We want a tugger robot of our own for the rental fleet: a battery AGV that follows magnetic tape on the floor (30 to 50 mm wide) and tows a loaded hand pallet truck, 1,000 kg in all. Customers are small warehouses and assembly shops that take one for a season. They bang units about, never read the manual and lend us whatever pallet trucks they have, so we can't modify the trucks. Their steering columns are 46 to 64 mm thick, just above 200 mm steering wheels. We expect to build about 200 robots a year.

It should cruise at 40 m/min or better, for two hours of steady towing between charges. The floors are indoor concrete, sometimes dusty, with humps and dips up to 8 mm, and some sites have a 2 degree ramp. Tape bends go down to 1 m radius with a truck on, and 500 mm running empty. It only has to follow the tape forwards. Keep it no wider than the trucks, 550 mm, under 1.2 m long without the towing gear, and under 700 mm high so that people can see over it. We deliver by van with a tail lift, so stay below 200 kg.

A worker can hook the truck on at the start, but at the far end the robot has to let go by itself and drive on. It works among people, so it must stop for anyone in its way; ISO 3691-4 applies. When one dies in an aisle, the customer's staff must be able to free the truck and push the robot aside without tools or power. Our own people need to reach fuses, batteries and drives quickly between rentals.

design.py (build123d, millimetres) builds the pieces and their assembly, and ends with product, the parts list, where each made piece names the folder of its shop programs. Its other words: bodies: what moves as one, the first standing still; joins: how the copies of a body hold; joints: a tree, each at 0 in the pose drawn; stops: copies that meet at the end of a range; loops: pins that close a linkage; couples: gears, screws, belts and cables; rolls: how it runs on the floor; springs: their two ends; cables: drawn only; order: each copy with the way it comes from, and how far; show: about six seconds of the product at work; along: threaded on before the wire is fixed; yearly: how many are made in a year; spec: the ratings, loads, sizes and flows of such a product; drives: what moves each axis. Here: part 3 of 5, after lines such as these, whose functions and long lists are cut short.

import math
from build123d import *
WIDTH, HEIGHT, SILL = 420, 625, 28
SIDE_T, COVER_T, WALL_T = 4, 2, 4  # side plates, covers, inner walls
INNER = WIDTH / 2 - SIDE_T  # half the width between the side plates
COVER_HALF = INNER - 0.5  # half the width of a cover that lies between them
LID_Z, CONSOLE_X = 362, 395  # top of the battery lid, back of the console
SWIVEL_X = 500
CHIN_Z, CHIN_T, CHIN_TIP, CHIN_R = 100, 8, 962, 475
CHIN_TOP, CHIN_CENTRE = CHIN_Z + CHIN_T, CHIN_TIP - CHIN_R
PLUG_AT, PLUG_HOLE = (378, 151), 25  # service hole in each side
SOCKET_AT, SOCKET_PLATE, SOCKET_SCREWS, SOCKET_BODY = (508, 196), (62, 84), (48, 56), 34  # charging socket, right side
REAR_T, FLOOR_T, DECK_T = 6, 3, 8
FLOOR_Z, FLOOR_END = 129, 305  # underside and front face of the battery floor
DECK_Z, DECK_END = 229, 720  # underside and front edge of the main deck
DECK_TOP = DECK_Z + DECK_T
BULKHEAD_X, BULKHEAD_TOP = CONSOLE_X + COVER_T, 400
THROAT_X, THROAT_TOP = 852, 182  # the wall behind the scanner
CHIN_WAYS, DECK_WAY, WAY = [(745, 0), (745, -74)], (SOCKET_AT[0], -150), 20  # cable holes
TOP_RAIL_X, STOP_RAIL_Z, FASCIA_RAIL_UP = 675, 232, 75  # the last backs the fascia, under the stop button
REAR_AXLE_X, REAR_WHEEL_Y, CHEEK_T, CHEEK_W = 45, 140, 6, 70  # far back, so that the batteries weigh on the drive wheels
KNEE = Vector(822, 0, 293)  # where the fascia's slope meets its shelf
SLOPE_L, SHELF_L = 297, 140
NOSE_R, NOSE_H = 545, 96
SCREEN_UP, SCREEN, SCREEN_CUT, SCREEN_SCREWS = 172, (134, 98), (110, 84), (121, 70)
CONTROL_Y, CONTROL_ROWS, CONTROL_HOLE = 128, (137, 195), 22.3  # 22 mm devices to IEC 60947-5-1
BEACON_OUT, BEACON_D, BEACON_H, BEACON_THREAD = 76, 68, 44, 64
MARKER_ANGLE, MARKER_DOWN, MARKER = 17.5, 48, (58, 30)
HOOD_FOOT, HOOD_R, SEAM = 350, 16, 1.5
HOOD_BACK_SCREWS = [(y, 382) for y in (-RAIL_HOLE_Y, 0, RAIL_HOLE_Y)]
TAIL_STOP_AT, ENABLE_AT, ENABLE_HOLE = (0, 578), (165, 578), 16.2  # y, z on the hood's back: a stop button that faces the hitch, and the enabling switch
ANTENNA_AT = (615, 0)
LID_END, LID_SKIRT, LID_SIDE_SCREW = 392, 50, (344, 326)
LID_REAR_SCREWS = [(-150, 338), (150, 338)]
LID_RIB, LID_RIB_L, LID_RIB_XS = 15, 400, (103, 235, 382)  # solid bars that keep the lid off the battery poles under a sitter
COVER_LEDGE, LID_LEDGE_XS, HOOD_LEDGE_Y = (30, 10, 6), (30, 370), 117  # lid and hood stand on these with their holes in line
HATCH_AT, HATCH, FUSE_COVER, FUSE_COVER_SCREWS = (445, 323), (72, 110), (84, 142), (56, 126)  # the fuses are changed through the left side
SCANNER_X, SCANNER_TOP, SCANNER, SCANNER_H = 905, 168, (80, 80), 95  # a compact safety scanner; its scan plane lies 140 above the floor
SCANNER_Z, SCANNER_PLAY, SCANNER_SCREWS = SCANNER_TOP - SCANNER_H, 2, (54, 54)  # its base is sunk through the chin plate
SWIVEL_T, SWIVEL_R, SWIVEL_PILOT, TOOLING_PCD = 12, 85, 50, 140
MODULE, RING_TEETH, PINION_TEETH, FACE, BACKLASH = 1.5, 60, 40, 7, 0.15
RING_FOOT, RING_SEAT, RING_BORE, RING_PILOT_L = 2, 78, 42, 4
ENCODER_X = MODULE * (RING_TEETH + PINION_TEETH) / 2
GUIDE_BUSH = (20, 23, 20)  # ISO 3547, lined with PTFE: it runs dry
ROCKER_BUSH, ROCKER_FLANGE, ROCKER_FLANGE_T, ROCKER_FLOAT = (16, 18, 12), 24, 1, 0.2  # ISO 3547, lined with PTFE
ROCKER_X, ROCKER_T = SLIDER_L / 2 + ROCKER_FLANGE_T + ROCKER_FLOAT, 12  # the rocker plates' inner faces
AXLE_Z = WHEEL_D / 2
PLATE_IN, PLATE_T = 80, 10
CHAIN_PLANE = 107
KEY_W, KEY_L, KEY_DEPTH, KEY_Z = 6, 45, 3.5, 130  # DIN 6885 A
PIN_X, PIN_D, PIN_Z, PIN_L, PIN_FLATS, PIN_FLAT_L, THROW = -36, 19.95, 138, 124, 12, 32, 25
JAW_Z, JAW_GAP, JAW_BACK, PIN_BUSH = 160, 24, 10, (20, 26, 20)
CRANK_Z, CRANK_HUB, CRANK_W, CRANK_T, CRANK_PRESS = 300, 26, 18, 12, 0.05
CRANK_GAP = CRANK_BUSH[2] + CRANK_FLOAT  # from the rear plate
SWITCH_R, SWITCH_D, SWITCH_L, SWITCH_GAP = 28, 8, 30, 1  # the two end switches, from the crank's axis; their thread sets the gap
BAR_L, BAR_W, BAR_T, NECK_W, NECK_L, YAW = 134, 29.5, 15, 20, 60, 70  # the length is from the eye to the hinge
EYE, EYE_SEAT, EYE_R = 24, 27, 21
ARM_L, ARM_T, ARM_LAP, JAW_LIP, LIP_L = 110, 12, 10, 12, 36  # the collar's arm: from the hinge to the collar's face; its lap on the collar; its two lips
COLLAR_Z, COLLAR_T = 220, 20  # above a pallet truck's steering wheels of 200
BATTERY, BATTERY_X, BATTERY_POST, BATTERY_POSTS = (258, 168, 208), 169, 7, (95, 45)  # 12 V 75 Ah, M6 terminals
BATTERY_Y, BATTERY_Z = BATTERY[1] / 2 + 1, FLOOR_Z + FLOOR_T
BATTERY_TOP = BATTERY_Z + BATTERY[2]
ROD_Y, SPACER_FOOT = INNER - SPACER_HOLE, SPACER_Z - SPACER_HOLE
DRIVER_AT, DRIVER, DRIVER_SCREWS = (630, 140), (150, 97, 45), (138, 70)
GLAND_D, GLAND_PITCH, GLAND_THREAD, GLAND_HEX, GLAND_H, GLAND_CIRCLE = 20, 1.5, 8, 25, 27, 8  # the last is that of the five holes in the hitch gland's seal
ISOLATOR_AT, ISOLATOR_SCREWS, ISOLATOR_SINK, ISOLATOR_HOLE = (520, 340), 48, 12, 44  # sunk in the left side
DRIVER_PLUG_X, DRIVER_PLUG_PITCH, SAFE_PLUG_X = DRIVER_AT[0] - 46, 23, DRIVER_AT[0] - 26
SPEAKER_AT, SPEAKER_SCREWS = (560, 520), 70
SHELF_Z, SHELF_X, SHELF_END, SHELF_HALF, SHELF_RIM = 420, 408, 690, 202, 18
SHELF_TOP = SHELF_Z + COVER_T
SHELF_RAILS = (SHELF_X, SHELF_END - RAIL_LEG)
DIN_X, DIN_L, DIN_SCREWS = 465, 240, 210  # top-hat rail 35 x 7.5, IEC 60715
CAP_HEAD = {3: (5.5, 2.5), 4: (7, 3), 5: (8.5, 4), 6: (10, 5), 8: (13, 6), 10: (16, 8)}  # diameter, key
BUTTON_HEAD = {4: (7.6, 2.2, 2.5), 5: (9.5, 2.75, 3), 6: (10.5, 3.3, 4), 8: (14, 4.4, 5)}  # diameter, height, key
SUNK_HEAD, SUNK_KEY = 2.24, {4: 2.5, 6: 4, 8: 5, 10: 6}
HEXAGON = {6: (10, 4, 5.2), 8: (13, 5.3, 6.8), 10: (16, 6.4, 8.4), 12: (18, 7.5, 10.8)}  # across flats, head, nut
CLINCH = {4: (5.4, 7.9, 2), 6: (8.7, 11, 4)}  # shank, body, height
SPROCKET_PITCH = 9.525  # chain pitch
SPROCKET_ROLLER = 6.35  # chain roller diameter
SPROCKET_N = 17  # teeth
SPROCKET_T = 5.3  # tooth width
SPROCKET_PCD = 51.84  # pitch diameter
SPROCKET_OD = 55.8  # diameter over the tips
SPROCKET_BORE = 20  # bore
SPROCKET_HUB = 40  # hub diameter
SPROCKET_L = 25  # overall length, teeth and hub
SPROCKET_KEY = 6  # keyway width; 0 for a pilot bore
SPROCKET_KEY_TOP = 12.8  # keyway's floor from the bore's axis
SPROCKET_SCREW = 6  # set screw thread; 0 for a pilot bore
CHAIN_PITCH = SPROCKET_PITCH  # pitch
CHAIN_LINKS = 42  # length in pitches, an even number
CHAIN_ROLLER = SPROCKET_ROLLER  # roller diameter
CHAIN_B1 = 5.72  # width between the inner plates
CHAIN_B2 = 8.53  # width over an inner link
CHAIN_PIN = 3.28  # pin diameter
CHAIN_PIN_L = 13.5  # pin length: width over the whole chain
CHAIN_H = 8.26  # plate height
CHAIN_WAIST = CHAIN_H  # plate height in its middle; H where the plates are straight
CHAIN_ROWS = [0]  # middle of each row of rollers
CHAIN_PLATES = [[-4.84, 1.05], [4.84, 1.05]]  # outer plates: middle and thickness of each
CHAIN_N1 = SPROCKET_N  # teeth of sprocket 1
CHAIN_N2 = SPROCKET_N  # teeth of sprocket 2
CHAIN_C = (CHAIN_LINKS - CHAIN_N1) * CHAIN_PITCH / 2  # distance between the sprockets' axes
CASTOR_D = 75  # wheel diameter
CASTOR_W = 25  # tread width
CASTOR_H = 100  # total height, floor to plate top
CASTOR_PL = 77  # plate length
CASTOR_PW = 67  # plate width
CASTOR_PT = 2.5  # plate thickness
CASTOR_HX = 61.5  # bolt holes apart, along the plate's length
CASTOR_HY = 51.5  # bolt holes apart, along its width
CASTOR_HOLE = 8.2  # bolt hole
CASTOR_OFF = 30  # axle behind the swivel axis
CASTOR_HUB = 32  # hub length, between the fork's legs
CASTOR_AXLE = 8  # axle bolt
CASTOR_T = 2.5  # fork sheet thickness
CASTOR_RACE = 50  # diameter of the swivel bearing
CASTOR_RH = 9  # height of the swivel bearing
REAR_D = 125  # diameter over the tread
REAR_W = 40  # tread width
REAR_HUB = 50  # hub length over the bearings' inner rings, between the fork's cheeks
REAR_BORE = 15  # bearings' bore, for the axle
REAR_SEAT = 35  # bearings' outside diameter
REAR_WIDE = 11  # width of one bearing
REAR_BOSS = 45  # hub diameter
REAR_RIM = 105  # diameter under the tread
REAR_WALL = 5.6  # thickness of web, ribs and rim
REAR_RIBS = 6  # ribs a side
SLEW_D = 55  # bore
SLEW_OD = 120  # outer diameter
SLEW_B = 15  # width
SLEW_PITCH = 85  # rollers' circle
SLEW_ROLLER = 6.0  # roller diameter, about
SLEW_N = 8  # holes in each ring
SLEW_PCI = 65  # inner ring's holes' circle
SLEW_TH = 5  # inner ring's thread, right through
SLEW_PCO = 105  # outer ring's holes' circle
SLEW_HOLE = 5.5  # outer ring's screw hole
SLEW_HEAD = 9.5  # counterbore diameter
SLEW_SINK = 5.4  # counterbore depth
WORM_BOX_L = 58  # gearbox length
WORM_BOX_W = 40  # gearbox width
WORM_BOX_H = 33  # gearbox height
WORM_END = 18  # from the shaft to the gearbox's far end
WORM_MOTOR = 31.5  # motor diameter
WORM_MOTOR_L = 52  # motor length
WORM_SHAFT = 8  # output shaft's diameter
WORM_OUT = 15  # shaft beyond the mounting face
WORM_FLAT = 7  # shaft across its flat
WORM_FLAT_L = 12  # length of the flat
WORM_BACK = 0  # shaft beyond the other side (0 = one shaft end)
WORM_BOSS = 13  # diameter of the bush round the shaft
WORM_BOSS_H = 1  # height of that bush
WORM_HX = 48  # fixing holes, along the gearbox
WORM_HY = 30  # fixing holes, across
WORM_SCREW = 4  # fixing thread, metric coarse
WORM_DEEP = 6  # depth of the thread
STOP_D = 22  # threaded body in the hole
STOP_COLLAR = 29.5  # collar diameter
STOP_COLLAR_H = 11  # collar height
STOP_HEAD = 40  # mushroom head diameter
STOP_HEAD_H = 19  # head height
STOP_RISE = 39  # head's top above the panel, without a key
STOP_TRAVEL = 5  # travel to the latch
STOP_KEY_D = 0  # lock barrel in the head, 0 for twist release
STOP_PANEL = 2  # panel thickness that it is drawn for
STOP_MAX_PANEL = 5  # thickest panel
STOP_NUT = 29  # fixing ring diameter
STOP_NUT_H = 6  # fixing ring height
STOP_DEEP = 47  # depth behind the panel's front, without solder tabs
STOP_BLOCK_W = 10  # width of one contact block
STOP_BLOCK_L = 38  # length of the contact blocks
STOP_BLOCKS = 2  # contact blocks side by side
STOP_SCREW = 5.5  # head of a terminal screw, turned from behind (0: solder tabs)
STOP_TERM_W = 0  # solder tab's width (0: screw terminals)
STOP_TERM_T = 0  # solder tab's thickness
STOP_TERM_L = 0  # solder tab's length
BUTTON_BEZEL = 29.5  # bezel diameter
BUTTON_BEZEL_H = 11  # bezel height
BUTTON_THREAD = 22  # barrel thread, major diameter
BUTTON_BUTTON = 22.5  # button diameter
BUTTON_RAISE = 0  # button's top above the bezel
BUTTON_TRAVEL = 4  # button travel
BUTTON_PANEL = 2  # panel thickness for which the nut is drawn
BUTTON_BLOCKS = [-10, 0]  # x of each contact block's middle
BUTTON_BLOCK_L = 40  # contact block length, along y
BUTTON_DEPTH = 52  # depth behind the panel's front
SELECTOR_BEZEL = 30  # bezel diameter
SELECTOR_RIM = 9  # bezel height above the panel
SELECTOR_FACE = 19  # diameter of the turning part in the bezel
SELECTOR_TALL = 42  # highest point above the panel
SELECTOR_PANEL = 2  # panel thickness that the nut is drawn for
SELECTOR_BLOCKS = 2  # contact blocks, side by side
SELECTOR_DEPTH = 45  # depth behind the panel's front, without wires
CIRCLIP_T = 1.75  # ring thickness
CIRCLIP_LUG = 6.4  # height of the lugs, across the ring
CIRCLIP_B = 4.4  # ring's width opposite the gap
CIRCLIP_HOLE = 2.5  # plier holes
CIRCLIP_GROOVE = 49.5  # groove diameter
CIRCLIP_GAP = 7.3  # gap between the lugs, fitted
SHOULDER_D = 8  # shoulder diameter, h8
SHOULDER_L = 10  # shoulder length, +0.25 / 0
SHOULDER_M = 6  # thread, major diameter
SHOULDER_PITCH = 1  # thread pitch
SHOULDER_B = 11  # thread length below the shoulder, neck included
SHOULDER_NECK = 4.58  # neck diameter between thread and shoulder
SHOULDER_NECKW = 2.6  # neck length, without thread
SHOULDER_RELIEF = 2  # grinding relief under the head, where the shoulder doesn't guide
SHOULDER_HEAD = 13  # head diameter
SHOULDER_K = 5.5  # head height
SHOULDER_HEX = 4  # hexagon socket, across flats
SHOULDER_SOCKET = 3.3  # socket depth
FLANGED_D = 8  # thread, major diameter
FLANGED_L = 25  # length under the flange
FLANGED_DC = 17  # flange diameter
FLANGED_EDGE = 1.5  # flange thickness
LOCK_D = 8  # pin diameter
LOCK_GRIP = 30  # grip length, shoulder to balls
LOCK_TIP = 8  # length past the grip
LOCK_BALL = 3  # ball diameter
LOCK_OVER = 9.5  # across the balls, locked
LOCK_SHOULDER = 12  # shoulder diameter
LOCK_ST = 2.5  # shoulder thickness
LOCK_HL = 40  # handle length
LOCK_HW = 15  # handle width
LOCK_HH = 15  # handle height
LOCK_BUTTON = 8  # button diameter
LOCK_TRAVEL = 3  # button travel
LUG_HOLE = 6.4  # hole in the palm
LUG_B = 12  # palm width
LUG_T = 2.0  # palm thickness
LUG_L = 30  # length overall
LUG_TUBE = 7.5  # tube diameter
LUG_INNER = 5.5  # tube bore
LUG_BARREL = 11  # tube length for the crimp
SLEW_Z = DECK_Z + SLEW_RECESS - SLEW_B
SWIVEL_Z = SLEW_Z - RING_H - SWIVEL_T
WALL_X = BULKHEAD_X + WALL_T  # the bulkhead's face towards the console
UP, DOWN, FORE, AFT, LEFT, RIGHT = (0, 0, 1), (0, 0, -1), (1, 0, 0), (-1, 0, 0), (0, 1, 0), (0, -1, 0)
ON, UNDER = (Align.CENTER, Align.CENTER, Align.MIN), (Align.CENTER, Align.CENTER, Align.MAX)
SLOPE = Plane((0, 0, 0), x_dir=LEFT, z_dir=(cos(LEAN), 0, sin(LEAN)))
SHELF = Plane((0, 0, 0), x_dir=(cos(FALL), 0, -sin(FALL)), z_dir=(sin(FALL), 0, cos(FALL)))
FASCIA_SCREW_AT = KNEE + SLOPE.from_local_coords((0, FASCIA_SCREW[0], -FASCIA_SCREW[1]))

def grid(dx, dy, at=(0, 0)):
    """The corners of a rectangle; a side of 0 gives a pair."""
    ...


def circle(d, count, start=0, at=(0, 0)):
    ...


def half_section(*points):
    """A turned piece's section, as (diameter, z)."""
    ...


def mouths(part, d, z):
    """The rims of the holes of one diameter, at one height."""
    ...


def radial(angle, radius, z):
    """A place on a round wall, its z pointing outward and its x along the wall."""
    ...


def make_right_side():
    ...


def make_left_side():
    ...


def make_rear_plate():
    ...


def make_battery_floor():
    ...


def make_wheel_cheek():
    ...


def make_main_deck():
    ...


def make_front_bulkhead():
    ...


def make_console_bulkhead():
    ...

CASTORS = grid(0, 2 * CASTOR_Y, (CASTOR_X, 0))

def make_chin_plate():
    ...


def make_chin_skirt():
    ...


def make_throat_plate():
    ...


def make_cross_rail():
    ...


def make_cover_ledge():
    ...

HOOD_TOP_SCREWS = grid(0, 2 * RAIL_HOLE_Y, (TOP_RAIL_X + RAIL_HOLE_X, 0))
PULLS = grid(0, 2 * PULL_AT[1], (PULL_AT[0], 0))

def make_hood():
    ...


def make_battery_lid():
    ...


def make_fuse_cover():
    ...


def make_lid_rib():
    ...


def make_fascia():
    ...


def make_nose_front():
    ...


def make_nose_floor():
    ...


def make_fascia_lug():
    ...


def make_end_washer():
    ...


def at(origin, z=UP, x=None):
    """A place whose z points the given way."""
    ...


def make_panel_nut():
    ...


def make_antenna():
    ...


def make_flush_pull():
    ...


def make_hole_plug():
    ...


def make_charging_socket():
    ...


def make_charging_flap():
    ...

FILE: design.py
def make_cable_bush():
    with BuildPart() as bush:
        revolve(half_section((17, 2), (WAY + 5, 2), (WAY + 5, 0), (WAY, 0), (WAY, -8), (WAY - 1, -10), (17, -10)), Axis.Z)
    return bush.part


def make_sprocket():
    seat, flank = 0.505 * SPROCKET_ROLLER, 0.12 * SPROCKET_ROLLER * (SPROCKET_N + 2)  # radii of a roller's seat and of the tooth's flank
    t = math.radians(70 - 45 / SPROCKET_N)  # half the angle that the seat spans
    side = 0.13 * SPROCKET_PITCH  # the teeth narrow to the tips by this on each face
    root = SPROCKET_OD / 2 - 0.5 * SPROCKET_PITCH
    p = SPROCKET_PCD / 2
    end = (p - seat * math.cos(t), seat * math.sin(t))  # where seat and flank meet
    mid, (fx, fy) = p - seat, (p - (seat + flank) * math.cos(t), (seat + flank) * math.sin(t))  # seat's floor; flank's centre
    far = math.hypot(fx, fy)
    r = min(SPROCKET_OD / 2 + 0.3, far + 0.98 * flank)
    turn = math.atan2(fy, fx) - math.acos((far ** 2 + r ** 2 - flank ** 2) / (2 * far * r))
    tip = (r * math.cos(turn), r * math.sin(turn))  # where the flank leaves the tips' circle
    a = (math.atan2(end[1] - fy, end[0] - fx) + math.atan2(tip[1] - fy, tip[0] - fx)) / 2
    on = (fx + flank * math.cos(a), fy + flank * math.sin(a))
    with BuildPart() as sprocket:
        with BuildSketch(Plane.XZ):
            with BuildLine():  # half the section
                Polyline((0, -SPROCKET_T / 2), (root, -SPROCKET_T / 2), (SPROCKET_OD / 2, side - SPROCKET_T / 2), (SPROCKET_OD / 2, SPROCKET_T / 2 - side), (root, SPROCKET_T / 2), (SPROCKET_HUB / 2, SPROCKET_T / 2), (SPROCKET_HUB / 2, SPROCKET_L - SPROCKET_T / 2), (0, SPROCKET_L - SPROCKET_T / 2), close=True)
            make_face()
        revolve(axis=Axis.Z)
        with BuildSketch(mode=Mode.PRIVATE) as gap:
            with BuildLine():  # between two teeth
                ThreePointArc(end, (mid, 0), (end[0], -end[1]))
                ThreePointArc((end[0], -end[1]), (on[0], -on[1]), (tip[0], -tip[1]))
                Polyline((tip[0], -tip[1]), (r + 1, -tip[1]), (r + 1, tip[1]), tip)
                ThreePointArc(tip, on, end)
            make_face()
        with BuildSketch(Plane.XY.offset(-SPROCKET_T / 2)):
            with PolarLocations(0, SPROCKET_N):
                add(gap.sketch)
        extrude(amount=SPROCKET_T, mode=Mode.SUBTRACT)
        Cylinder(SPROCKET_BORE / 2, 3 * SPROCKET_L, mode=Mode.SUBTRACT)
        if SPROCKET_KEY:
            with Locations((SPROCKET_KEY_TOP / 2, 0, 0)):
                Box(SPROCKET_KEY_TOP, SPROCKET_KEY, 3 * SPROCKET_L, mode=Mode.SUBTRACT)
            with Locations(Location((SPROCKET_HUB / 4, 0, SPROCKET_L / 2), (0, 90, 0)), Location((0, SPROCKET_HUB / 4, SPROCKET_L / 2), (90, 0, 0))):
                Cylinder(SPROCKET_SCREW / 2, SPROCKET_HUB / 2 + 1, mode=Mode.SUBTRACT)  # set screws, one on the key
    return sprocket.part


def chain_helper():
    # where each link's middle lies: the pins step by one pitch, clockwise from the top of sprocket 1
    r1, r2 = [CHAIN_PITCH / 2 / math.sin(math.pi / n) for n in (CHAIN_N1, CHAIN_N2)]
    a = math.asin((r1 - r2) / CHAIN_C)
    run, wrap2 = CHAIN_C * math.cos(a) / CHAIN_PITCH, CHAIN_N2 * (0.5 - a / math.pi)  # in pitches
    pins = []
    for s in range(CHAIN_LINKS):
        if s < run:  # upper run
            pins.append(Vector(r1 * math.sin(a), r1 * math.cos(a)) + Vector(math.cos(a), -math.sin(a)) * s * CHAIN_PITCH)
        elif s < run + wrap2:  # round sprocket 2
            pins.append(Vector(CHAIN_C, 0) + Vector(0, r2).rotate(Axis.Z, -math.degrees(a) - (s - run) * 360 / CHAIN_N2))
        elif s < 2 * run + wrap2:  # lower run
            pins.append(Vector(CHAIN_C + r2 * math.sin(a), -r2 * math.cos(a)) - Vector(math.cos(a), math.sin(a)) * (s - run - wrap2) * CHAIN_PITCH)
        else:  # round sprocket 1
            pins.append(Vector(0, -r1).rotate(Axis.Z, math.degrees(a) - (s - 2 * run - wrap2) * 360 / CHAIN_N1))
    return [Location((p + q) / 2, (0, 0, math.degrees(math.atan2(q.Y - p.Y, q.X - p.X)))) for p, q in zip(pins, pins[1:] + pins[:1])]


def chain_inner_links():
    with BuildPart() as link:
        for z in CHAIN_ROWS:
            with BuildSketch(Plane.XY.offset(z - CHAIN_B2 / 2)):
                SlotCenterToCenter(CHAIN_PITCH, CHAIN_H)
                if CHAIN_WAIST < CHAIN_H:
                    with Locations((0, (CHAIN_WAIST + CHAIN_PITCH) / 2), (0, -(CHAIN_WAIST + CHAIN_PITCH) / 2)):
                        Circle(CHAIN_PITCH / 2, mode=Mode.SUBTRACT)
            extrude(amount=CHAIN_B2)
            with Locations((0, 0, z)):
                Box(2 * CHAIN_PITCH + CHAIN_H, CHAIN_H, CHAIN_B1, mode=Mode.SUBTRACT)  # between the two plates
            with Locations((-CHAIN_PITCH / 2, 0, z), (CHAIN_PITCH / 2, 0, z)):
                Cylinder(CHAIN_ROLLER / 2, CHAIN_B1)
        with Locations((-CHAIN_PITCH / 2, 0), (CHAIN_PITCH / 2, 0)):
            Cylinder(CHAIN_PIN / 2 + 0.04, 2 * CHAIN_PIN_L, mode=Mode.SUBTRACT)
    return Part(Compound([link.part.solids()[k].moved(place) for place in chain_helper()[::2] for k in range(len(CHAIN_ROWS))]).wrapped)


def chain_outer_links():
    with BuildPart() as link:
        for z, thick in CHAIN_PLATES:
            with BuildSketch(Plane.XY.offset(z - thick / 2)):
                SlotCenterToCenter(CHAIN_PITCH, CHAIN_H)
                if CHAIN_WAIST < CHAIN_H:
                    with Locations((0, (CHAIN_WAIST + CHAIN_PITCH) / 2), (0, -(CHAIN_WAIST + CHAIN_PITCH) / 2)):
                        Circle(CHAIN_PITCH / 2, mode=Mode.SUBTRACT)
            extrude(amount=thick)
        with Locations((-CHAIN_PITCH / 2, 0), (CHAIN_PITCH / 2, 0)):
            Cylinder(CHAIN_PIN / 2, CHAIN_PIN_L)
    return Part(Compound([link.part.solid().moved(place) for place in chain_helper()[1::2]]).wrapped)


def make_castor_plate():
    with BuildPart() as plate:
        with Locations((0, 0, -CASTOR_PT / 2)):
            Box(CASTOR_PL, CASTOR_PW, CASTOR_PT)
        fillet(plate.edges().filter_by(Axis.Z), 2.5 * CASTOR_PT)
        with GridLocations(CASTOR_HX, CASTOR_HY, 2, 2):
            Hole(CASTOR_HOLE / 2)
        with Locations((0, 0, -CASTOR_PT)):  # upper ball race
            Cone(0.36 * CASTOR_RACE, 0.46 * CASTOR_RACE, 0.45 * CASTOR_RH, rotation=(180, 0, 0), align=(Align.CENTER, Align.CENTER, Align.MIN))
        floor = CASTOR_PT + CASTOR_RH + CASTOR_T
        with Locations((0, 0, -floor / 2 - 0.2)):  # king pin, riveted under the fork
            Cylinder(CASTOR_AXLE / 2 + 1, floor + 0.4 - CASTOR_PT)
        with Locations((0, 0, -floor - 0.2)):
            Cone(0.8 * CASTOR_AXLE + 1, 0.6 * CASTOR_AXLE, 0.3 * CASTOR_AXLE, rotation=(180, 0, 0), align=(Align.CENTER, Align.CENTER, Align.MIN))
        Cylinder(0.8 * CASTOR_AXLE, CASTOR_PT, mode=Mode.SUBTRACT)  # the pin's head lies sunk in the plate
    return plate.part


def make_castor_fork():
    top, axle = -CASTOR_PT - CASTOR_RH, CASTOR_D / 2 - CASTOR_H
    with BuildPart() as fork:
        with BuildSketch(Plane.YZ):  # bent sheet: a crown and two legs
            with Locations((0, top - CASTOR_H)):
                RectangleRounded(CASTOR_HUB + 2 * CASTOR_T, 2 * CASTOR_H, 2.5 * CASTOR_T)
                RectangleRounded(CASTOR_HUB, 2 * CASTOR_H - 2 * CASTOR_T, 1.5 * CASTOR_T, mode=Mode.SUBTRACT)
        extrude(amount=2 * CASTOR_D, both=True)
        with BuildSketch(Plane.XZ):  # outline from the side
            with Locations((-CASTOR_OFF, axle)):
                Circle(1.3 * CASTOR_AXLE)
            with Locations((0, top - CASTOR_RH / 2)):
                Rectangle(CASTOR_RACE, CASTOR_RH)
            make_hull()
        extrude(amount=CASTOR_D, both=True, mode=Mode.INTERSECT)
        with Locations((0, 0, top)):  # lower ball race
            Cone(CASTOR_RACE / 2, 0.46 * CASTOR_RACE, 0.5 * CASTOR_RH, align=(Align.CENTER, Align.CENTER, Align.MIN))
        with Locations((0, 0, top)):
            Cylinder(CASTOR_AXLE / 2 + 1.1, 3 * CASTOR_RH, mode=Mode.SUBTRACT)
        with Locations(Location((-CASTOR_OFF, 0, axle), (90, 0, 0))):
            Cylinder(CASTOR_AXLE / 2, CASTOR_HUB + 2 * CASTOR_T + 1.6 * CASTOR_AXLE)
        for side in (-1, 1):  # bolt head and nut
            with BuildSketch(Plane((-CASTOR_OFF, side * (CASTOR_HUB / 2 + CASTOR_T), axle), (1, 0, 0), (0, side, 0))):
                RegularPolygon(0.8 * CASTOR_AXLE, 6, major_radius=False)
            extrude(amount=0.65 * CASTOR_AXLE)
    return fork.part


def make_castor_wheel():
    with BuildPart() as wheel:
        with Locations(Location((-CASTOR_OFF, 0, CASTOR_D / 2 - CASTOR_H), (90, 0, 0))):
            Cylinder(CASTOR_D / 2, CASTOR_W)
        fillet(wheel.edges().filter_by(GeomType.CIRCLE), 0.16 * CASTOR_W)
        for side in (-1, 1):
            with Locations(Location((-CASTOR_OFF, side * CASTOR_W / 2, CASTOR_D / 2 - CASTOR_H), (90, 0, 0))):
                Cylinder(0.38 * CASTOR_D, 0.06 * CASTOR_W, mode=Mode.SUBTRACT)  # the rim lies in from the tread
                Cylinder(0.33 * CASTOR_D, 0.6 * CASTOR_W, mode=Mode.SUBTRACT)
        with Locations(Location((-CASTOR_OFF, 0, CASTOR_D / 2 - CASTOR_H), (90, 0, 0))):
            Cylinder(0.9 * CASTOR_AXLE + 2, CASTOR_HUB - 0.4)
            Cylinder(CASTOR_AXLE / 2 + 0.1, 2 * CASTOR_HUB, mode=Mode.SUBTRACT)
    return wheel.part


def make_rear_centre():
    inside = REAR_RIM / 2 - REAR_WALL
    with BuildPart() as centre:
        with Locations((0, 0, REAR_HUB / 2)):
            Cylinder(REAR_RIM / 2, REAR_W)
            Cylinder(inside, REAR_W, mode=Mode.SUBTRACT)
            Cylinder(inside + 0.1, REAR_WALL)  # web
            if REAR_RIBS:
                with PolarLocations((inside + REAR_BOSS / 2) / 2, REAR_RIBS):
                    Box(inside - REAR_BOSS / 2 + 2, REAR_WALL * 0.8, REAR_W * 0.7)
            Cylinder(REAR_BOSS / 2, REAR_HUB - 1)
            Cylinder(REAR_SEAT / 2 - 2, REAR_HUB, mode=Mode.SUBTRACT)
        with Locations((0, 0, (0.5 + REAR_WIDE) / 2), (0, 0, REAR_HUB - (0.5 + REAR_WIDE) / 2)):
            Cylinder(REAR_SEAT / 2, REAR_WIDE + 0.5, mode=Mode.SUBTRACT)  # bearing seats
    return centre.part


def make_rear_tread():
    with BuildPart() as tread:
        with Locations((0, 0, REAR_HUB / 2)):
            Cylinder(REAR_D / 2, REAR_W)
            fillet(tread.edges(), 3)
            Cylinder(REAR_RIM / 2, REAR_W, mode=Mode.SUBTRACT)
    return tread.part


def make_rear_bearings():
    with BuildPart() as bearings:
        with Locations((0, 0, REAR_HUB / 2)):
            Cylinder(REAR_BORE / 2 + 2.5, REAR_HUB)  # inner rings and the spacer tube between them
        with Locations((0, 0, 0.5 + REAR_WIDE / 2), (0, 0, REAR_HUB - 0.5 - REAR_WIDE / 2)):
            Cylinder(REAR_SEAT / 2, REAR_WIDE - 0.6)
            Cylinder(REAR_SEAT / 2 - 2.5, REAR_WIDE, mode=Mode.SUBTRACT)
            Cylinder(REAR_SEAT / 2 - 2.4, REAR_WIDE - 2)  # shields, set back between the rings
            Cylinder(REAR_BORE / 2 + 2.5, REAR_WIDE)
        with Locations((0, 0, REAR_HUB / 2)):
            Cylinder(REAR_BORE / 2, REAR_HUB, mode=Mode.SUBTRACT)
    return bearings.part


def make_slew_outer_ring():
    p, h, c = SLEW_PITCH / 2, SLEW_ROLLER * 0.707, SLEW_B / 2
    with BuildPart() as ring:
        with BuildSketch(Plane.XZ):
            with BuildLine():  # the V is the rollers' track
                Polyline((p + 0.25, 0), (SLEW_OD / 2, 0), (SLEW_OD / 2, SLEW_B), (p + 0.25, SLEW_B), (p + 0.25, c + h), (p + 0.25 + h, c), (p + 0.25, c - h), close=True)
            make_face()
        revolve(axis=Axis.Z)
        chamfer(ring.edges().filter_by(GeomType.CIRCLE).group_by(SortBy.RADIUS)[-1], SLEW_B * 0.05)
        with Locations((0, 0, SLEW_B)):
            with PolarLocations(SLEW_PCO / 2, SLEW_N):
                CounterBoreHole(SLEW_HOLE / 2, SLEW_HEAD / 2, SLEW_SINK)
    return ring.part


def make_slew_inner_ring():
    p, h, c = SLEW_PITCH / 2, SLEW_ROLLER * 0.707, SLEW_B / 2
    with BuildPart() as ring:
        with BuildSketch(Plane.XZ):
            with BuildLine():
                Polyline((SLEW_D / 2, 0), (p - 0.25, 0), (p - 0.25, c - h), (p, c - h), (p + h, c), (p, c + h), (p - 0.25, c + h), (p - 0.25, SLEW_B), (SLEW_D / 2, SLEW_B), close=True)
            make_face()
        revolve(axis=Axis.Z)
        chamfer(ring.edges().filter_by(GeomType.CIRCLE).group_by(SortBy.RADIUS)[0], SLEW_B * 0.05)
        with PolarLocations(SLEW_PCI / 2, SLEW_N):
            Cylinder(SLEW_TH / 2, 2 * SLEW_B, mode=Mode.SUBTRACT)  # tapped through
    return ring.part


def make_worm_gearbox():
    mid = WORM_END - WORM_BOX_L / 2
    with BuildPart() as gearbox:
        with Locations((mid, 0, -WORM_BOX_H / 2)):
            Box(WORM_BOX_L, WORM_BOX_W, WORM_BOX_H)
        fillet(gearbox.edges().filter_by(Axis.Z), 3)
        with BuildSketch(Plane.XY.offset(-2)):
            with Locations((mid, 0)):
                RectangleRounded(WORM_BOX_L, WORM_BOX_W, 3)
                RectangleRounded(WORM_BOX_L - 0.8, WORM_BOX_W - 0.8, 2.6, mode=Mode.SUBTRACT)
        extrude(amount=-0.4, mode=Mode.SUBTRACT)  # the joint under the cover plate
        with Locations((0, 0, WORM_BOSS_H / 2)):
            Cylinder(WORM_BOSS / 2, WORM_BOSS_H)
        with Locations((0, 0, -WORM_BOX_H / 2)):
            Cylinder(WORM_SHAFT / 2 + 0.05, 2 * WORM_BOX_H, mode=Mode.SUBTRACT)
        with Locations(*[(mid + x * WORM_HX / 2, y * WORM_HY / 2, -WORM_DEEP / 2) for x in (-1, 1) for y in (-1, 1)]):
            Cylinder(WORM_SCREW / 2, WORM_DEEP, mode=Mode.SUBTRACT)
    return gearbox.part


def make_worm_motor():
    back = WORM_END - WORM_BOX_L - WORM_MOTOR_L
    with BuildPart() as motor:
        with Locations(Location((back + WORM_MOTOR_L / 2, 0, -WORM_BOX_H / 2), (0, 90, 0))):
            Cylinder(WORM_MOTOR / 2, WORM_MOTOR_L)
        fillet(motor.faces().sort_by(Axis.X)[0].edges(), 1.5)
        with Locations(Location((back - 1.2, 0, -WORM_BOX_H / 2), (0, 90, 0))):
            Cylinder(WORM_MOTOR * 0.2, 2.4)  # the rear bearing
    return motor.part


def make_worm_tags():
    back = WORM_END - WORM_BOX_L - WORM_MOTOR_L
    with BuildPart() as tags:
        with Locations((back - 4, WORM_MOTOR * 0.33, -WORM_BOX_H / 2), (back - 4, -WORM_MOTOR * 0.33, -WORM_BOX_H / 2)):
            Box(8, 0.5, 2.8)
            Cylinder(0.6, 3, rotation=(90, 0, 0), mode=Mode.SUBTRACT)
    return tags.part


def make_worm_shaft():
    with BuildPart() as shaft:
        with Locations((0, 0, (WORM_OUT - WORM_BOX_H - WORM_BACK) / 2)):
            Cylinder(WORM_SHAFT / 2, WORM_OUT + WORM_BOX_H + WORM_BACK)
        chamfer(shaft.edges().filter_by(GeomType.CIRCLE), 0.4)
        with Locations((WORM_FLAT, 0, WORM_OUT - WORM_FLAT_L / 2)):
            Box(WORM_SHAFT, WORM_SHAFT, WORM_FLAT_L, mode=Mode.SUBTRACT)
        if WORM_BACK:
            with Locations((WORM_FLAT, 0, WORM_FLAT_L / 2 - WORM_BOX_H - WORM_BACK)):
                Box(WORM_SHAFT, WORM_SHAFT, WORM_FLAT_L, mode=Mode.SUBTRACT)
    return shaft.part


def make_stop_body():
    with BuildPart() as body:
        Cylinder(STOP_COLLAR / 2, STOP_COLLAR_H, align=(Align.CENTER, Align.CENTER, Align.MIN))
        fillet(body.edges().group_by(Axis.Z)[-1], 1.2)
        Cylinder(STOP_D / 2, STOP_MAX_PANEL + STOP_NUT_H + 2, rotation=(180, 0, 0), align=(Align.CENTER, Align.CENTER, Align.MIN))
        with Locations((0, 0, STOP_COLLAR_H)):
            Cylinder(0.41 * STOP_D + 0.15, 2 * STOP_TRAVEL + 2, mode=Mode.SUBTRACT)  # the head's stem slides here
    return body.part


def make_stop_head():
    with BuildPart() as head:
        with Locations((0, 0, STOP_RISE - STOP_HEAD_H / 2)):
            Cylinder(STOP_HEAD / 2, STOP_HEAD_H)
        fillet(head.edges().group_by(Axis.Z)[-1], 0.5 * STOP_HEAD_H)
        fillet(head.edges().group_by(Axis.Z)[0], 1.5)
        with Locations((0, 0, STOP_COLLAR_H - 0.8)):
            Cylinder(0.41 * STOP_D, STOP_RISE - STOP_COLLAR_H - 2, align=(Align.CENTER, Align.CENTER, Align.MIN))
        if STOP_KEY_D:
            with Locations((0, 0, STOP_RISE - 1)):
                Cylinder(STOP_KEY_D / 2, 5, align=(Align.CENTER, Align.CENTER, Align.MIN))
            with Locations((0, 0, STOP_RISE + 4)):
                Box(2, 0.55 * STOP_KEY_D, 6, mode=Mode.SUBTRACT)  # keyway
        else:
            with BuildSketch(Plane.XY.offset(STOP_RISE)):  # arrows that show the way to turn
                for a in (0, 120, 240):
                    SlotArc(CenterArc((0, 0), 0.19 * STOP_HEAD, a, 60), 0.035 * STOP_HEAD)
                    with Locations(Location((0.19 * STOP_HEAD * math.cos(math.radians(a)), 0.19 * STOP_HEAD * math.sin(math.radians(a)), 0), (0, 0, a + 30))):
                        RegularPolygon(0.07 * STOP_HEAD, 3)
            extrude(amount=-0.7, mode=Mode.SUBTRACT)
    return head.part


def make_stop_nut():
    with BuildPart() as nut:
        with Locations((0, 0, -STOP_PANEL - STOP_NUT_H / 2)):
            Cylinder(STOP_NUT / 2, STOP_NUT_H)
            with PolarLocations(STOP_NUT / 2, 12):
                Cylinder(0.05 * STOP_NUT, STOP_NUT_H, mode=Mode.SUBTRACT)
            Cylinder(STOP_D / 2, STOP_NUT_H, mode=Mode.SUBTRACT)
    return nut.part


def make_stop_contacts():
    top = -STOP_MAX_PANEL - STOP_NUT_H - 2
    with BuildPart() as contacts:
        with Locations((0, 0, top - 3)):
            Box(STOP_COLLAR, STOP_COLLAR, 6)  # coupling on the body's end
        fillet(contacts.edges().filter_by(Axis.Z), 2)
        with Locations((0, 0, (top - 6 - STOP_DEEP) / 2)):
            with GridLocations(STOP_BLOCK_W, 0, STOP_BLOCKS, 1):
                Box(STOP_BLOCK_W - 0.3, STOP_BLOCK_L, STOP_DEEP + top - 6)
        if STOP_SCREW:
            with GridLocations(STOP_BLOCK_W, STOP_BLOCK_L, STOP_BLOCKS, 2):
                with Locations((0, 0, 8 - STOP_DEEP)):
                    Box(4.5, 12, 4.5, mode=Mode.SUBTRACT)  # the wire goes in at the block's end
            with GridLocations(STOP_BLOCK_W, STOP_BLOCK_L - 10, STOP_BLOCKS, 2):
                with Locations((0, 0, -STOP_DEEP)):
                    Cylinder(STOP_SCREW / 2 + 0.5, 6, mode=Mode.SUBTRACT)
                with Locations((0, 0, 2.2 - STOP_DEEP)):
                    Cylinder(STOP_SCREW / 2, 2.4)  # terminal screw, sunk
                with Locations((0, 0, 1 - STOP_DEEP)):
                    Box(STOP_SCREW, 1, 1.6, mode=Mode.SUBTRACT)
        else:
            with Locations((0, 0, -STOP_DEEP - STOP_TERM_L / 2)):
                with GridLocations(STOP_BLOCK_W, STOP_BLOCK_L - 1.6 * STOP_TERM_W, STOP_BLOCKS, 2):
                    Box(STOP_TERM_W, STOP_TERM_T, STOP_TERM_L)
    return contacts.part


def make_button_barrel():
    with BuildPart() as barrel:
        with Locations((0, 0, BUTTON_BEZEL_H / 2)):
            Cylinder(BUTTON_BEZEL / 2, BUTTON_BEZEL_H)
        chamfer(barrel.edges().sort_by(Axis.Z)[-1], 2.2)
        with Locations((0, 0, -9)):
            Cylinder(BUTTON_THREAD / 2, 18)
        with Locations((0, 0, 1)):
            Cylinder(BUTTON_BUTTON / 2 + 0.15, 20, align=(Align.CENTER, Align.CENTER, Align.MIN), mode=Mode.SUBTRACT)
        with Locations((0, BUTTON_THREAD / 2, -0.8)):
            Box(3, 2.4, 1.6)  # key for the notch in the panel
    return barrel.part


def make_button_cap():
    with BuildPart() as button:
        with Locations((0, 0, 1.2 + BUTTON_TRAVEL)):
            Cylinder(BUTTON_BUTTON / 2, BUTTON_BEZEL_H + BUTTON_RAISE - 1.2 - BUTTON_TRAVEL, align=(Align.CENTER, Align.CENTER, Align.MIN))
        fillet(button.edges().sort_by(Axis.Z)[-1], 0.8)
    return button.part


def make_button_nut():
    with BuildPart() as nut:
        with BuildSketch(Plane.XY.offset(-BUTTON_PANEL)):
            Circle(14)
            with PolarLocations(14, 12):
                Circle(1, mode=Mode.SUBTRACT)  # grips for the ring spanner
            Circle(BUTTON_THREAD / 2 + 0.05, mode=Mode.SUBTRACT)
        extrude(amount=-5)
    return nut.part


def make_button_blocks():
    with BuildPart() as blocks:
        with BuildSketch(Plane.XY.offset(-14)):
            RectangleRounded(30, BUTTON_BLOCK_L, 2)  # collar that clips on the barrel
        extrude(amount=-10)
        with Locations((0, 0, -14)):
            Cylinder(BUTTON_THREAD / 2 + 0.05, 8, mode=Mode.SUBTRACT)
        with Locations(*[(x, 0, -12 - BUTTON_DEPTH / 2) for x in BUTTON_BLOCKS]):
            Box(9.6, BUTTON_BLOCK_L - 2, BUTTON_DEPTH - 24)
        with Locations(*[(x, s * (BUTTON_BLOCK_L / 2 - 6), -BUTTON_DEPTH) for x in BUTTON_BLOCKS for s in (-1, 1)]):
            Cylinder(3.3, 8, mode=Mode.SUBTRACT)  # terminal screws
        with Locations(*[(x, s * (BUTTON_BLOCK_L / 2 - 6), -BUTTON_DEPTH + 3) for x in BUTTON_BLOCKS for s in (-1, 1)]):
            Cylinder(2.8, 2.4)
            Box(6, 0.8, 1.2, align=(Align.CENTER, Align.CENTER, Align.MAX), mode=Mode.SUBTRACT)
    return blocks.part


def make_selector_head():
    with BuildPart() as head:
        with Locations((0, 0, SELECTOR_RIM / 2)):
            Cylinder(SELECTOR_BEZEL / 2, SELECTOR_RIM)
        chamfer(head.edges().group_by(Axis.Z)[-1], 1.5)
        with Locations((0, 0, -8)):
            Cylinder(11, 16)  # M22 barrel through the panel
        with Locations((0, 11.5, -0.4 * SELECTOR_PANEL)):
            Box(3, 2.4, 0.8 * SELECTOR_PANEL)  # lug that sits in the hole's notch
        with Locations((0, 0, SELECTOR_RIM / 2 + 1)):
            Cylinder(SELECTOR_FACE / 2 + 0.15, SELECTOR_RIM - 2, mode=Mode.SUBTRACT)  # pocket for the turning part
        with Locations((0, 0, -9)):
            Cylinder(8, 14, mode=Mode.SUBTRACT)
    return head.part


def make_selector_nut():
    with BuildPart() as nut:
        with Locations((0, 0, -SELECTOR_PANEL - 2.5)):
            Cylinder(14.3, 5)
            Cylinder(11, 5, mode=Mode.SUBTRACT)
            with PolarLocations(14.6, 12):
                Cylinder(1.2, 5, mode=Mode.SUBTRACT)  # grips for the ring spanner
    return nut.part


def make_selector_lock():
    with BuildPart() as lock:
        with Locations((0, 0, 2)):
            Cylinder(SELECTOR_FACE / 2, SELECTOR_RIM - 0.5, align=ON)
        chamfer(lock.edges().group_by(Axis.Z)[-1], 0.6)
        with Locations((0, 0, SELECTOR_RIM)):
            Box(2, 8, SELECTOR_TALL - SELECTOR_RIM - 12, align=ON)  # the key's blade
        with BuildSketch(Plane.YZ):
            with Locations((0, SELECTOR_TALL - 10)):
                RectangleRounded(24, 20, 7)
            with Locations((0, SELECTOR_TALL - 5)):
                Circle(2.5, mode=Mode.SUBTRACT)  # for a key ring
        extrude(amount=2, both=True)
    return lock.part


def make_selector_contacts():
    deep = SELECTOR_DEPTH - 20
    with BuildPart() as block:
        with Locations((0, 0, -16)):
            Box(30, 34, 8)  # carrier, clamped on the barrel
        with Locations((0, 0, -14)):
            Cylinder(11.05, 4, mode=Mode.SUBTRACT)
        with Locations((0, 0, -20 - deep / 2)):
            with GridLocations(20, 1, SELECTOR_BLOCKS, 1):  # three places, 10 apart; of two blocks the middle stays free
                Box(9.8, 40, deep)
        with Locations((0, 0, -SELECTOR_DEPTH)):
            with GridLocations(20, 30, SELECTOR_BLOCKS, 2):
                Cylinder(3.3, 8, mode=Mode.SUBTRACT)
        with Locations((0, 0, -SELECTOR_DEPTH + 3)):
            with GridLocations(20, 30, SELECTOR_BLOCKS, 2):
                Cylinder(2.9, 2)  # terminal screws
                with Locations((0, 0, -1)):
                    Box(5, 0.8, 1.2, mode=Mode.SUBTRACT)
        with Locations((0, 0, -SELECTOR_DEPTH + 8)):
            with GridLocations(20, 40, SELECTOR_BLOCKS, 2):
                Box(5, 8, 4, mode=Mode.SUBTRACT)  # wire entries
    return block.part


def make_circlip_ring():
    outer = CIRCLIP_GROOVE / 2  # it presses on the groove's floor
    reach, across = outer - CIRCLIP_LUG + CIRCLIP_HOLE, CIRCLIP_GAP / 2 + CIRCLIP_HOLE  # a plier hole from the middle of the ring, and of the gap
    turn = math.asin(across / reach)
    with BuildPart() as ring:
        with BuildSketch() as flat:
            Circle(outer + CIRCLIP_B)
            with Locations((0, -0.2 * CIRCLIP_B)):
                Circle(outer - 0.8 * CIRCLIP_B, mode=Mode.SUBTRACT)  # off centre: the ring thins towards its lugs
            with Locations(Location((0, 0, 0), (0, 0, math.degrees(turn)))):
                with Locations((-CIRCLIP_GAP / 4, -outer)):
                    Rectangle(2 * CIRCLIP_HOLE + CIRCLIP_GAP / 2, 2 * CIRCLIP_LUG)
            mirror(about=Plane.YZ)
            Circle(outer, mode=Mode.INTERSECT)
            Rectangle(CIRCLIP_GAP, 2 * outer, align=(Align.CENTER, Align.MAX), mode=Mode.SUBTRACT)
            fillet(flat.vertices(), 0.2 * CIRCLIP_B)
            with Locations(*[(side * across, -reach * math.cos(turn)) for side in (-1, 1)]):
                Circle(CIRCLIP_HOLE / 2, mode=Mode.SUBTRACT)  # for the pliers
        extrude(amount=CIRCLIP_T)
    return ring.part


def make_shoulder_screw():
    down = (Align.CENTER, Align.CENTER, Align.MAX)
    with BuildPart() as screw:
        with Locations((0, 0, SHOULDER_L + SHOULDER_K)):
            Cylinder(SHOULDER_HEAD / 2, SHOULDER_K, align=down)
        chamfer(screw.edges().group_by(Axis.Z)[-1], 0.04 * SHOULDER_HEAD)
        with BuildSketch(Plane.XY.offset(SHOULDER_L + SHOULDER_K)):
            RegularPolygon(SHOULDER_HEX / 2, 6, major_radius=False)
        extrude(amount=-SHOULDER_SOCKET, mode=Mode.SUBTRACT)
        with Locations((0, 0, SHOULDER_L)):
            Cylinder(0.47 * SHOULDER_D, SHOULDER_RELIEF, align=down)
        with Locations((0, 0, SHOULDER_L - SHOULDER_RELIEF)):
            Cylinder(SHOULDER_D / 2, SHOULDER_L - SHOULDER_RELIEF, align=down)  # the ground shoulder
        chamfer(screw.edges().group_by(Axis.Z)[0], 0.03 * SHOULDER_D)
        Cylinder(SHOULDER_NECK / 2, SHOULDER_NECKW, align=down)
        with Locations((0, 0, -SHOULDER_NECKW)):
            Cylinder(SHOULDER_M / 2, SHOULDER_B - SHOULDER_NECKW, align=down)  # the thread, at its major diameter
        chamfer(screw.edges().group_by(Axis.Z)[0], 0.6 * SHOULDER_PITCH)
    return screw.part


def make_flanged_screw():
    with BuildPart() as screw:
        add(make_cap_screw(FLANGED_D, FLANGED_L))
        Cylinder(FLANGED_DC / 2, FLANGED_EDGE, align=ON)
    return screw.part


def make_lock_pin():
    with BuildPart() as pin:
        Cylinder(LOCK_D / 2, LOCK_GRIP + LOCK_TIP, align=UNDER)
        chamfer(pin.edges().sort_by(Axis.Z)[0], 0.15 * LOCK_D)
        Cylinder(LOCK_SHOULDER / 2, LOCK_ST, align=ON)
        Cylinder(LOCK_D / 2, LOCK_ST + LOCK_HH / 2, align=ON)  # the stem, fast in the handle
        with Locations(*[(x, 0, -LOCK_GRIP - LOCK_BALL / 2) for x, _ in grid(LOCK_OVER - LOCK_BALL, 0)]):
            Sphere(LOCK_BALL / 2)
    return pin.part


def make_lock_handle():
    with BuildPart() as handle:
        with BuildSketch(Plane.XY.offset(LOCK_ST)):
            RectangleRounded(LOCK_HL, LOCK_HW, LOCK_HW / 2 - 0.01)
        extrude(amount=LOCK_HH)
        fillet(handle.faces().sort_by(Axis.Z)[-1].edges() + handle.faces().sort_by(Axis.Z)[0].edges(), 1.5)
        with Locations((0, 0, LOCK_ST)):
            Cylinder(LOCK_D / 2, LOCK_HH, mode=Mode.SUBTRACT)
        with Locations((0, 0, LOCK_ST + LOCK_HH)):  # the button's pocket
            Cylinder(LOCK_BUTTON / 2 + 0.15, 2 * (LOCK_TRAVEL + 2.2), mode=Mode.SUBTRACT)
    return handle.part


def make_lock_button():
    with BuildPart() as button:
        with Locations((0, 0, LOCK_ST + LOCK_HH - 2)):
            Cylinder(LOCK_BUTTON / 2, LOCK_TRAVEL + 3, align=ON)
        fillet(button.edges().sort_by(Axis.Z)[-1], 0.6)
    return button.part


def make_guide_bush():
    bore, outside, length = GUIDE_BUSH
    with BuildPart() as bush:
        Cylinder(outside / 2, length, align=ON)
        chamfer(bush.edges().filter_by(GeomType.CIRCLE), 1, math.tan(math.radians(20)), reference=bush.faces().filter_by(GeomType.CYLINDER)[0])
        Hole(bore / 2)
        chamfer(mouths(bush, bore, 0) + mouths(bush, bore, length), 0.3)
        with Locations((0, -outside / 2, 0)):
            Box(0.1 + 0.008 * outside, outside, 3 * length, mode=Mode.SUBTRACT)  # the joint
    return bush.part


def make_rocker_bush():
    bore, outside, length = ROCKER_BUSH
    with BuildPart() as bush:
        with Locations((0, 0, ROCKER_FLANGE_T - length)):
            Cylinder(outside / 2, length, align=ON)
        chamfer(bush.edges().filter_by(GeomType.CIRCLE).sort_by(Axis.Z)[0], 0.6, 0.6 * math.tan(math.radians(20)), reference=bush.faces().filter_by(GeomType.CYLINDER)[0])
        Cylinder(ROCKER_FLANGE / 2, ROCKER_FLANGE_T, align=ON)
        Hole(bore / 2)
        fillet(mouths(bush, bore, ROCKER_FLANGE_T), 0.9 * ROCKER_FLANGE_T)  # the bend
        with Locations((0, -ROCKER_FLANGE / 2, 0)):
            Box(0.1 + 0.008 * outside, ROCKER_FLANGE, 3 * length, mode=Mode.SUBTRACT)  # the joint
    return bush.part


def make_lug():
    end = LUG_L - LUG_B / 2
    with BuildPart() as lug:
        with BuildSketch():
            Circle(LUG_B / 2)
            with Locations((LUG_B / 4, 0)):
                Rectangle(LUG_B / 2 + 0.2, LUG_B)
            Circle(LUG_HOLE / 2, mode=Mode.SUBTRACT)
        extrude(amount=LUG_T)
        with BuildSketch(Plane.YZ.offset(LUG_B / 2)):  # the flat palm opens into the tube
            with Locations((0, LUG_T / 2)):
                RectangleRounded(LUG_B, LUG_T, 0.2 * LUG_T)
        with BuildSketch(Plane.YZ.offset(end - LUG_BARREL)):
            with Locations((0, LUG_TUBE / 2)):
                RectangleRounded(LUG_TUBE, LUG_TUBE, LUG_TUBE / 2 - 0.02)  # as good as round
        loft()
        with BuildSketch(Plane.YZ.offset(end - LUG_BARREL)):
            with Locations((0, LUG_TUBE / 2)):
                Circle(LUG_TUBE / 2)
        extrude(amount=LUG_BARREL)
        with BuildSketch(Plane.YZ.offset(end)):
            with Locations((0, LUG_TUBE / 2)):
                Circle(LUG_INNER / 2)
        extrude(amount=-LUG_BARREL, mode=Mode.SUBTRACT)
        with Locations((end - LUG_BARREL + 1.3, 0, LUG_TUBE)):
            Cylinder(0.8, LUG_TUBE, mode=Mode.SUBTRACT)  # to see that the wire is home
    return lug.part


def make_chain():
    return Part(Compound(chain_inner_links().solids() + chain_outer_links().solids()).wrapped)


# Standard parts


def make_ring(bore, outside, length):
    with BuildPart() as ring:
        Cylinder(outside / 2, length, align=ON)
        Hole(bore / 2)
        chamfer(ring.edges().filter_by(GeomType.CIRCLE), 0.4)
    return ring.part

def make_key():
    with BuildPart() as key:
        with BuildSketch():
            SlotOverall(KEY_L, KEY_W)
        extrude(amount=KEY_W)
    return key.part


def hexagon(across):
    with BuildSketch() as sketch:
        RegularPolygon(across / 2, 6, major_radius=False)
    return sketch.sketch


def shank(d, length):
    return [(0, -length), (d - 1, -length), (d, 0.5 - length)]


def make_cap_screw(d, length):
    head, key = CAP_HEAD[d]
    with BuildPart() as screw:
        revolve(half_section(*shank(d, length), (d, 0), (head, 0), (head, 0.9 * d), (head - 0.2 * d, d), (0, d)), Axis.Z)
        extrude(Pos(0, 0, d) * hexagon(key), -0.55 * d, mode=Mode.SUBTRACT)
    return screw.part


def make_button_screw(d, length):
    head, high, key = BUTTON_HEAD[d]
    with BuildPart() as screw:
        revolve(half_section(*shank(d, length), (d, 0), (head, 0), (head, high), (0, high)), Axis.Z)
        fillet(screw.edges().sort_by(Axis.Z)[-1], 0.8 * high)
        extrude(Pos(0, 0, high) * hexagon(key), -0.6 * high, mode=Mode.SUBTRACT)
    return screw.part


def make_sunk_screw(d, length):
    with BuildPart() as screw:
        revolve(half_section(*shank(d, length), (d, -(SUNK_HEAD - 1) * d / 2), (SUNK_HEAD * d, 0), (0, 0)), Axis.Z)
        extrude(hexagon(SUNK_KEY[d]), -0.44 * d, mode=Mode.SUBTRACT)
    return screw.part


def make_hex_bolt(d, length):
    with BuildPart() as bolt:
        revolve(half_section(*shank(d, length), (d, 0), (0, 0)), Axis.Z)
        extrude(hexagon(HEXAGON[d][0]), HEXAGON[d][1])
    return bolt.part


def make_set_screw(d, length):
    with BuildPart() as screw:
        revolve(half_section(*shank(d, length), (d, 0), (0, 0)), Axis.Z)
        extrude(hexagon(d / 2), -0.55 * d, mode=Mode.SUBTRACT)
    return screw.part


def make_rod(d, length):
    with BuildPart() as rod:
        revolve(half_section(*shank(d, length), (d, 0), (0, 0)), Axis.Z)
    return rod.part


def make_nut(d, insert=0):
    across, _, high = HEXAGON[d]
    with BuildPart() as nut:
        extrude(hexagon(across), high)
        Cylinder(0.45 * across, high + insert, align=ON)
        Hole(d / 2)
    return nut.part


def make_thin_nut(d):
    with BuildPart() as nut:
        extrude(hexagon(HEXAGON[d][0]), d / 2)
        Hole(d / 2)
    return nut.part


def make_clinch_nut(d):
    neck, body, high = CLINCH[d]
    with BuildPart() as nut:
        revolve(half_section((d, -0.9), (neck, -0.9), (neck, 0), (body, 0), (body, high), (d, high)), Axis.Z)
    return nut.part


def make_dowel(d, length):
    with BuildPart() as dowel:
        Cylinder(d / 2, length, align=ON)
        chamfer(dowel.edges().filter_by(GeomType.CIRCLE), 0.6)
    return dowel.part


# Where things lie


def copies(part, places):
    return [place * part for place in places]


def on(base, points, z=0, flip=False):
    """Places at the given points of a plane, z above it; flipped, they point down."""
    return [base * Location((x, y, z), (180 if flip else 0, 0, 0)) for x, y in points]


def each(bases, *places):
    return [base * place for base in bases for place in places]


FLOOR, ACROSS = Location(), Plane.YZ.location  # for points given as x, y and as y, z
FLANKS = [at((0, -INNER, 0), RIGHT, FORE), at((0, WIDTH / 2, 0), RIGHT, FORE)]  # the side plates, for points given as x, z
OUTSIDES = lambda x, z: [at((x, side * WIDTH / 2, z), (0, side, 0), FORE) for side in (-1, 1)]
SWIVEL = Pos(SWIVEL_X, 0, 0)
DRIVES = [Pos(SWIVEL_X, 0, AXLE_Z) * Rot(0, 0, turn) * Rot(90, 0, 0) for turn in (0, 180)]  # right, left
AXLES = each(DRIVES, Rot(0, 0, 90))  # key upward
MOTORS = each(DRIVES, Pos(CHAIN_C, 0, PLATE_IN))
PINION_TURN = 90 - 180 / SPROCKET_N
PINIONS = each(DRIVES, Pos(CHAIN_C, 0, CHAIN_PLANE) * Rot(0, 0, PINION_TURN) * Rot(180, 0, 0))
ROCKERS = [at((SWIVEL_X + end * ROCKER_X, 0, AXLE_Z), (end, 0, 0), (0, end, 0)) for end in (1, -1)]  # front, rear
SLEW = SWIVEL * Pos(0, 0, SLEW_Z + SLEW_B)
COVER_LEDGES = [at((x, side * INNER, LID_Z - LID_SKIRT), (0, -side, 0), (side, 0, 0)) for side in (-1, 1) for x in LID_LEDGE_XS]
COVER_LEDGES += [at((BULKHEAD_X, side * HOOD_LEDGE_Y, HOOD_FOOT), AFT, RIGHT) for side in (-1, 1)]
ENCODER = Pos(SWIVEL_X + ENCODER_X, 0, DECK_TOP)
ENCODER_TURN = Rot(0, 0, 180 / PINION_TEETH)
ENCODER_PINION = Pos(SWIVEL_X + ENCODER_X, 0, SWIVEL_Z + SWIVEL_T + RING_FOOT) * ENCODER_TURN
CASTOR_PLACES = on(FLOOR, CASTORS, CHIN_Z)
REAR_WHEELS = [at((REAR_AXLE_X, side * (REAR_WHEEL_Y - REAR_HUB / 2), REAR_D / 2), (0, side, 0), (-side, 0, 0)) for side in (-1, 1)]
RAILS = [Pos(x, 0, z) * Rot(180, 0, 0) for x, z in ((SHELF_RAILS[0], SHELF_Z), (SHELF_RAILS[1], SHELF_Z), (TOP_RAIL_X, HEIGHT - COVER_T))] + [Pos(BATTERY_X - BATTERY[0] / 2, 0, STOP_RAIL_Z) * Rot(0, 0, 180)]
RAILS.append(at(KNEE + SLOPE.from_local_coords((0, FASCIA_RAIL_UP, -COVER_T)), -SLOPE.z_dir, SLOPE.y_dir))
CHIN = Pos(CHIN_CENTRE, 0, 0)
PANEL, LEDGE = Pos(KNEE) * SLOPE.location, Pos(KNEE) * SHELF.location
NOSE = LEDGE * Pos(SHELF_L - NOSE_R, 0, -NOSE_H)
FASCIA_LUGS = [at(FASCIA_SCREW_AT + (0, side * COVER_HALF, 0), (0, -side, 0), SLOPE.y_dir) for side in (-1, 1)]
E_STOPS = [PANEL * Pos(-CONTROL_Y, CONTROL_ROWS[0]), at((CONSOLE_X, *TAIL_STOP_AT), AFT, RIGHT)]  # front, rear
SELECTOR, ENABLE = PANEL * Pos(CONTROL_Y, CONTROL_ROWS[0]), at((CONSOLE_X, *ENABLE_AT), AFT, RIGHT)
SCANNER_PLACE, HATCH_PLACE = Pos(SCANNER_X, 0, SCANNER_Z), OUTSIDES(*HATCH_AT)[1]
SWITCHGEAR = lambda *points: each(on(ACROSS, points, WALL_X), Rot(0, 0, 90))  # lying across the bulkhead
BUTTONS = on(PANEL, grid(2 * CONTROL_Y, 0, (0, CONTROL_ROWS[1])))
TOUCH_SCREEN, BEACON = PANEL * Pos(0, SCREEN_UP), LEDGE * Pos(BEACON_OUT, 0)
MARKERS = [NOSE * radial(a, NOSE_R, NOSE_H - MARKER_DOWN) for a in (-MARKER_ANGLE, MARKER_ANGLE)]
LID_NUTS = each(OUTSIDES(*LID_SIDE_SCREW), Pos(0, 0, COVER_HALF - COVER_T - WIDTH / 2) * Rot(180, 0, 0)) + on(ACROSS, LID_REAR_SCREWS, REAR_T + COVER_T)  # the side screws of lid and fascia draw the 0.5 of fitting play shut; it is drawn open
SOCKET = OUTSIDES(*SOCKET_AT)[0]
ISOLATOR = at((ISOLATOR_AT[0], INNER - ISOLATOR_SINK, ISOLATOR_AT[1]), LEFT, AFT)
SPEAKER = at((SPEAKER_AT[0], INNER, SPEAKER_AT[1]), RIGHT, FORE)
WORM = at((REAR_T, 0, CRANK_Z), AFT, RIGHT)
CRANK = at((-CRANK_GAP, 0, CRANK_Z), AFT, DOWN)
SWITCH_X = SWITCH_GAP - CRANK_GAP
DRAWBAR = Pos(PIN_X, 0, JAW_Z)
EYE_SENSOR_X = PIN_X + EYE_R + SWITCH_GAP  # it sees the eye all through its play on the pin, and only as far out as the pin's cone still finds the bore
HINGE = Vector(PIN_X - BAR_L, 0, JAW_Z + BAR_T / 2)
COLLAR, LOCK = Pos(HINGE.X - ARM_L, 0, COLLAR_Z), at(HINGE + (0, BAR_W / 2, 0), LEFT, FORE)  # drawing the lock pin frees the truck without power or tools
BATTERIES = [Pos(BATTERY_X, side * BATTERY_Y, BATTERY_Z) * Rot(0, 0, turn) for side, turn in ((-1, 0), (1, 180))]
CLAMP_RODS = grid(0, 2 * ROD_Y, (BATTERY_X, 0))
TERMINAL_Z = BATTERY_TOP + BATTERY_POST
LUGS = [Location((BATTERY_X + end * BATTERY_POSTS[0], side * BATTERY_POSTS[1], TERMINAL_Z), (0, 0, 0 if end > 0 else -90 * side)) for end in (-1, 1) for side in (-1, 1)]
DIN = Pos(DIN_X, 0, SHELF_TOP)
DRIVER_PLUGS = [[(DRIVER_PLUG_X, side * (DRIVER_AT[1] + DRIVER_PLUG_PITCH * (k - 1.5))) for k in range(4)] for side in (-1, 1)]  # motor, Hall and brake, supply, control
MOTOR_CABLE, HALL_CABLE, TAPE_CABLE, MAIN, HITCH_CABLE = 9, 7, 5, 7.5, 3
SEAL_HOLES = circle(GLAND_CIRCLE, 5, 90)

if __name__ == "__main__":
    sprocket, panel_nut, end_washer = make_sprocket(), make_panel_nut(), make_end_washer()
    assembly = Compound(children=[
        FLANKS[0] * make_right_side(),  # Right side-1
        FLANKS[1] * make_left_side(),  # Left side-1
        ACROSS * make_rear_plate(),  # Rear plate-1
        Pos(0, 0, FLOOR_Z) * make_battery_floor(),  # Battery floor-1
        *copies(make_wheel_cheek(), each(REAR_WHEELS, Pos(0, 0, -CHEEK_T), Pos(0, 0, REAR_HUB))),  # Wheel cheek
        Pos(0, 0, DECK_Z) * make_main_deck(),  # Main deck-1
        Pos(DECK_END, 0, CHIN_TOP) * ACROSS * make_front_bulkhead(),  # Front bulkhead-1
        Pos(BULKHEAD_X, 0, 0) * ACROSS * make_console_bulkhead(),  # Console bulkhead-1
        Pos(0, 0, CHIN_Z) * make_chin_plate(),  # Chin plate-1
        CHIN * Pos(0, 0, SILL) * make_chin_skirt(),  # Chin skirt-1
        Pos(THROAT_X, 0, 0) * ACROSS * make_throat_plate(),  # Throat plate-1
        *copies(make_cross_rail(), RAILS),  # Cross rail
        *copies(make_cover_ledge(), COVER_LEDGES),  # Cover ledge

        FLOOR * make_hood(),  # Hood-1
        *copies(make_button_screw(4, 6), on(FLOOR, HOOD_TOP_SCREWS, HEIGHT) + on(ACROSS, HOOD_BACK_SCREWS, CONSOLE_X, True)),  # Hood screw
        *copies(make_flush_pull(), on(FLOOR, PULLS, HEIGHT)),  # Flush pull
        Pos(*ANTENNA_AT, HEIGHT) * make_antenna(),  # Antenna-1
        Pos(0, 0, LID_Z) * make_battery_lid(),  # Battery lid-1
        *copies(make_lid_rib(), [Pos(x, 0, LID_Z - COVER_T - LID_RIB / 2) for x in LID_RIB_XS]),  # Lid rib
        *copies(make_clinch_nut(6), LID_NUTS),  # Lid nut
        *copies(make_button_screw(6, 12), OUTSIDES(*LID_SIDE_SCREW) + on(ACROSS, LID_REAR_SCREWS, 0, True)),  # Lid screw
        HATCH_PLACE * make_fuse_cover(),  # Fuse cover-1
        *copies(make_button_screw(4, 6), on(HATCH_PLACE, grid(*FUSE_COVER_SCREWS), COVER_T)),  # Fuse cover screw
        *copies(make_hole_plug(), OUTSIDES(*PLUG_AT)),  # Hole plug
        SOCKET * make_charging_socket(),  # Charging socket-1
        SOCKET * make_charging_flap(),  # Charging flap-1
        *copies(make_button_screw(4, 6), on(SOCKET, grid(*SOCKET_SCREWS), 2)),  # Socket screw

        Pos(KNEE) * make_fascia(),  # Fascia-1
        NOSE * make_nose_front(),  # Nose front-1
        Pos(KNEE) * make_nose_floor(),  # Nose floor-1
        *copies(make_fascia_lug(), FASCIA_LUGS),  # Fascia lug
        *copies(make_button_screw(6, 12), OUTSIDES(FASCIA_SCREW_AT.X, FASCIA_SCREW_AT.Z)),  # Fascia screw
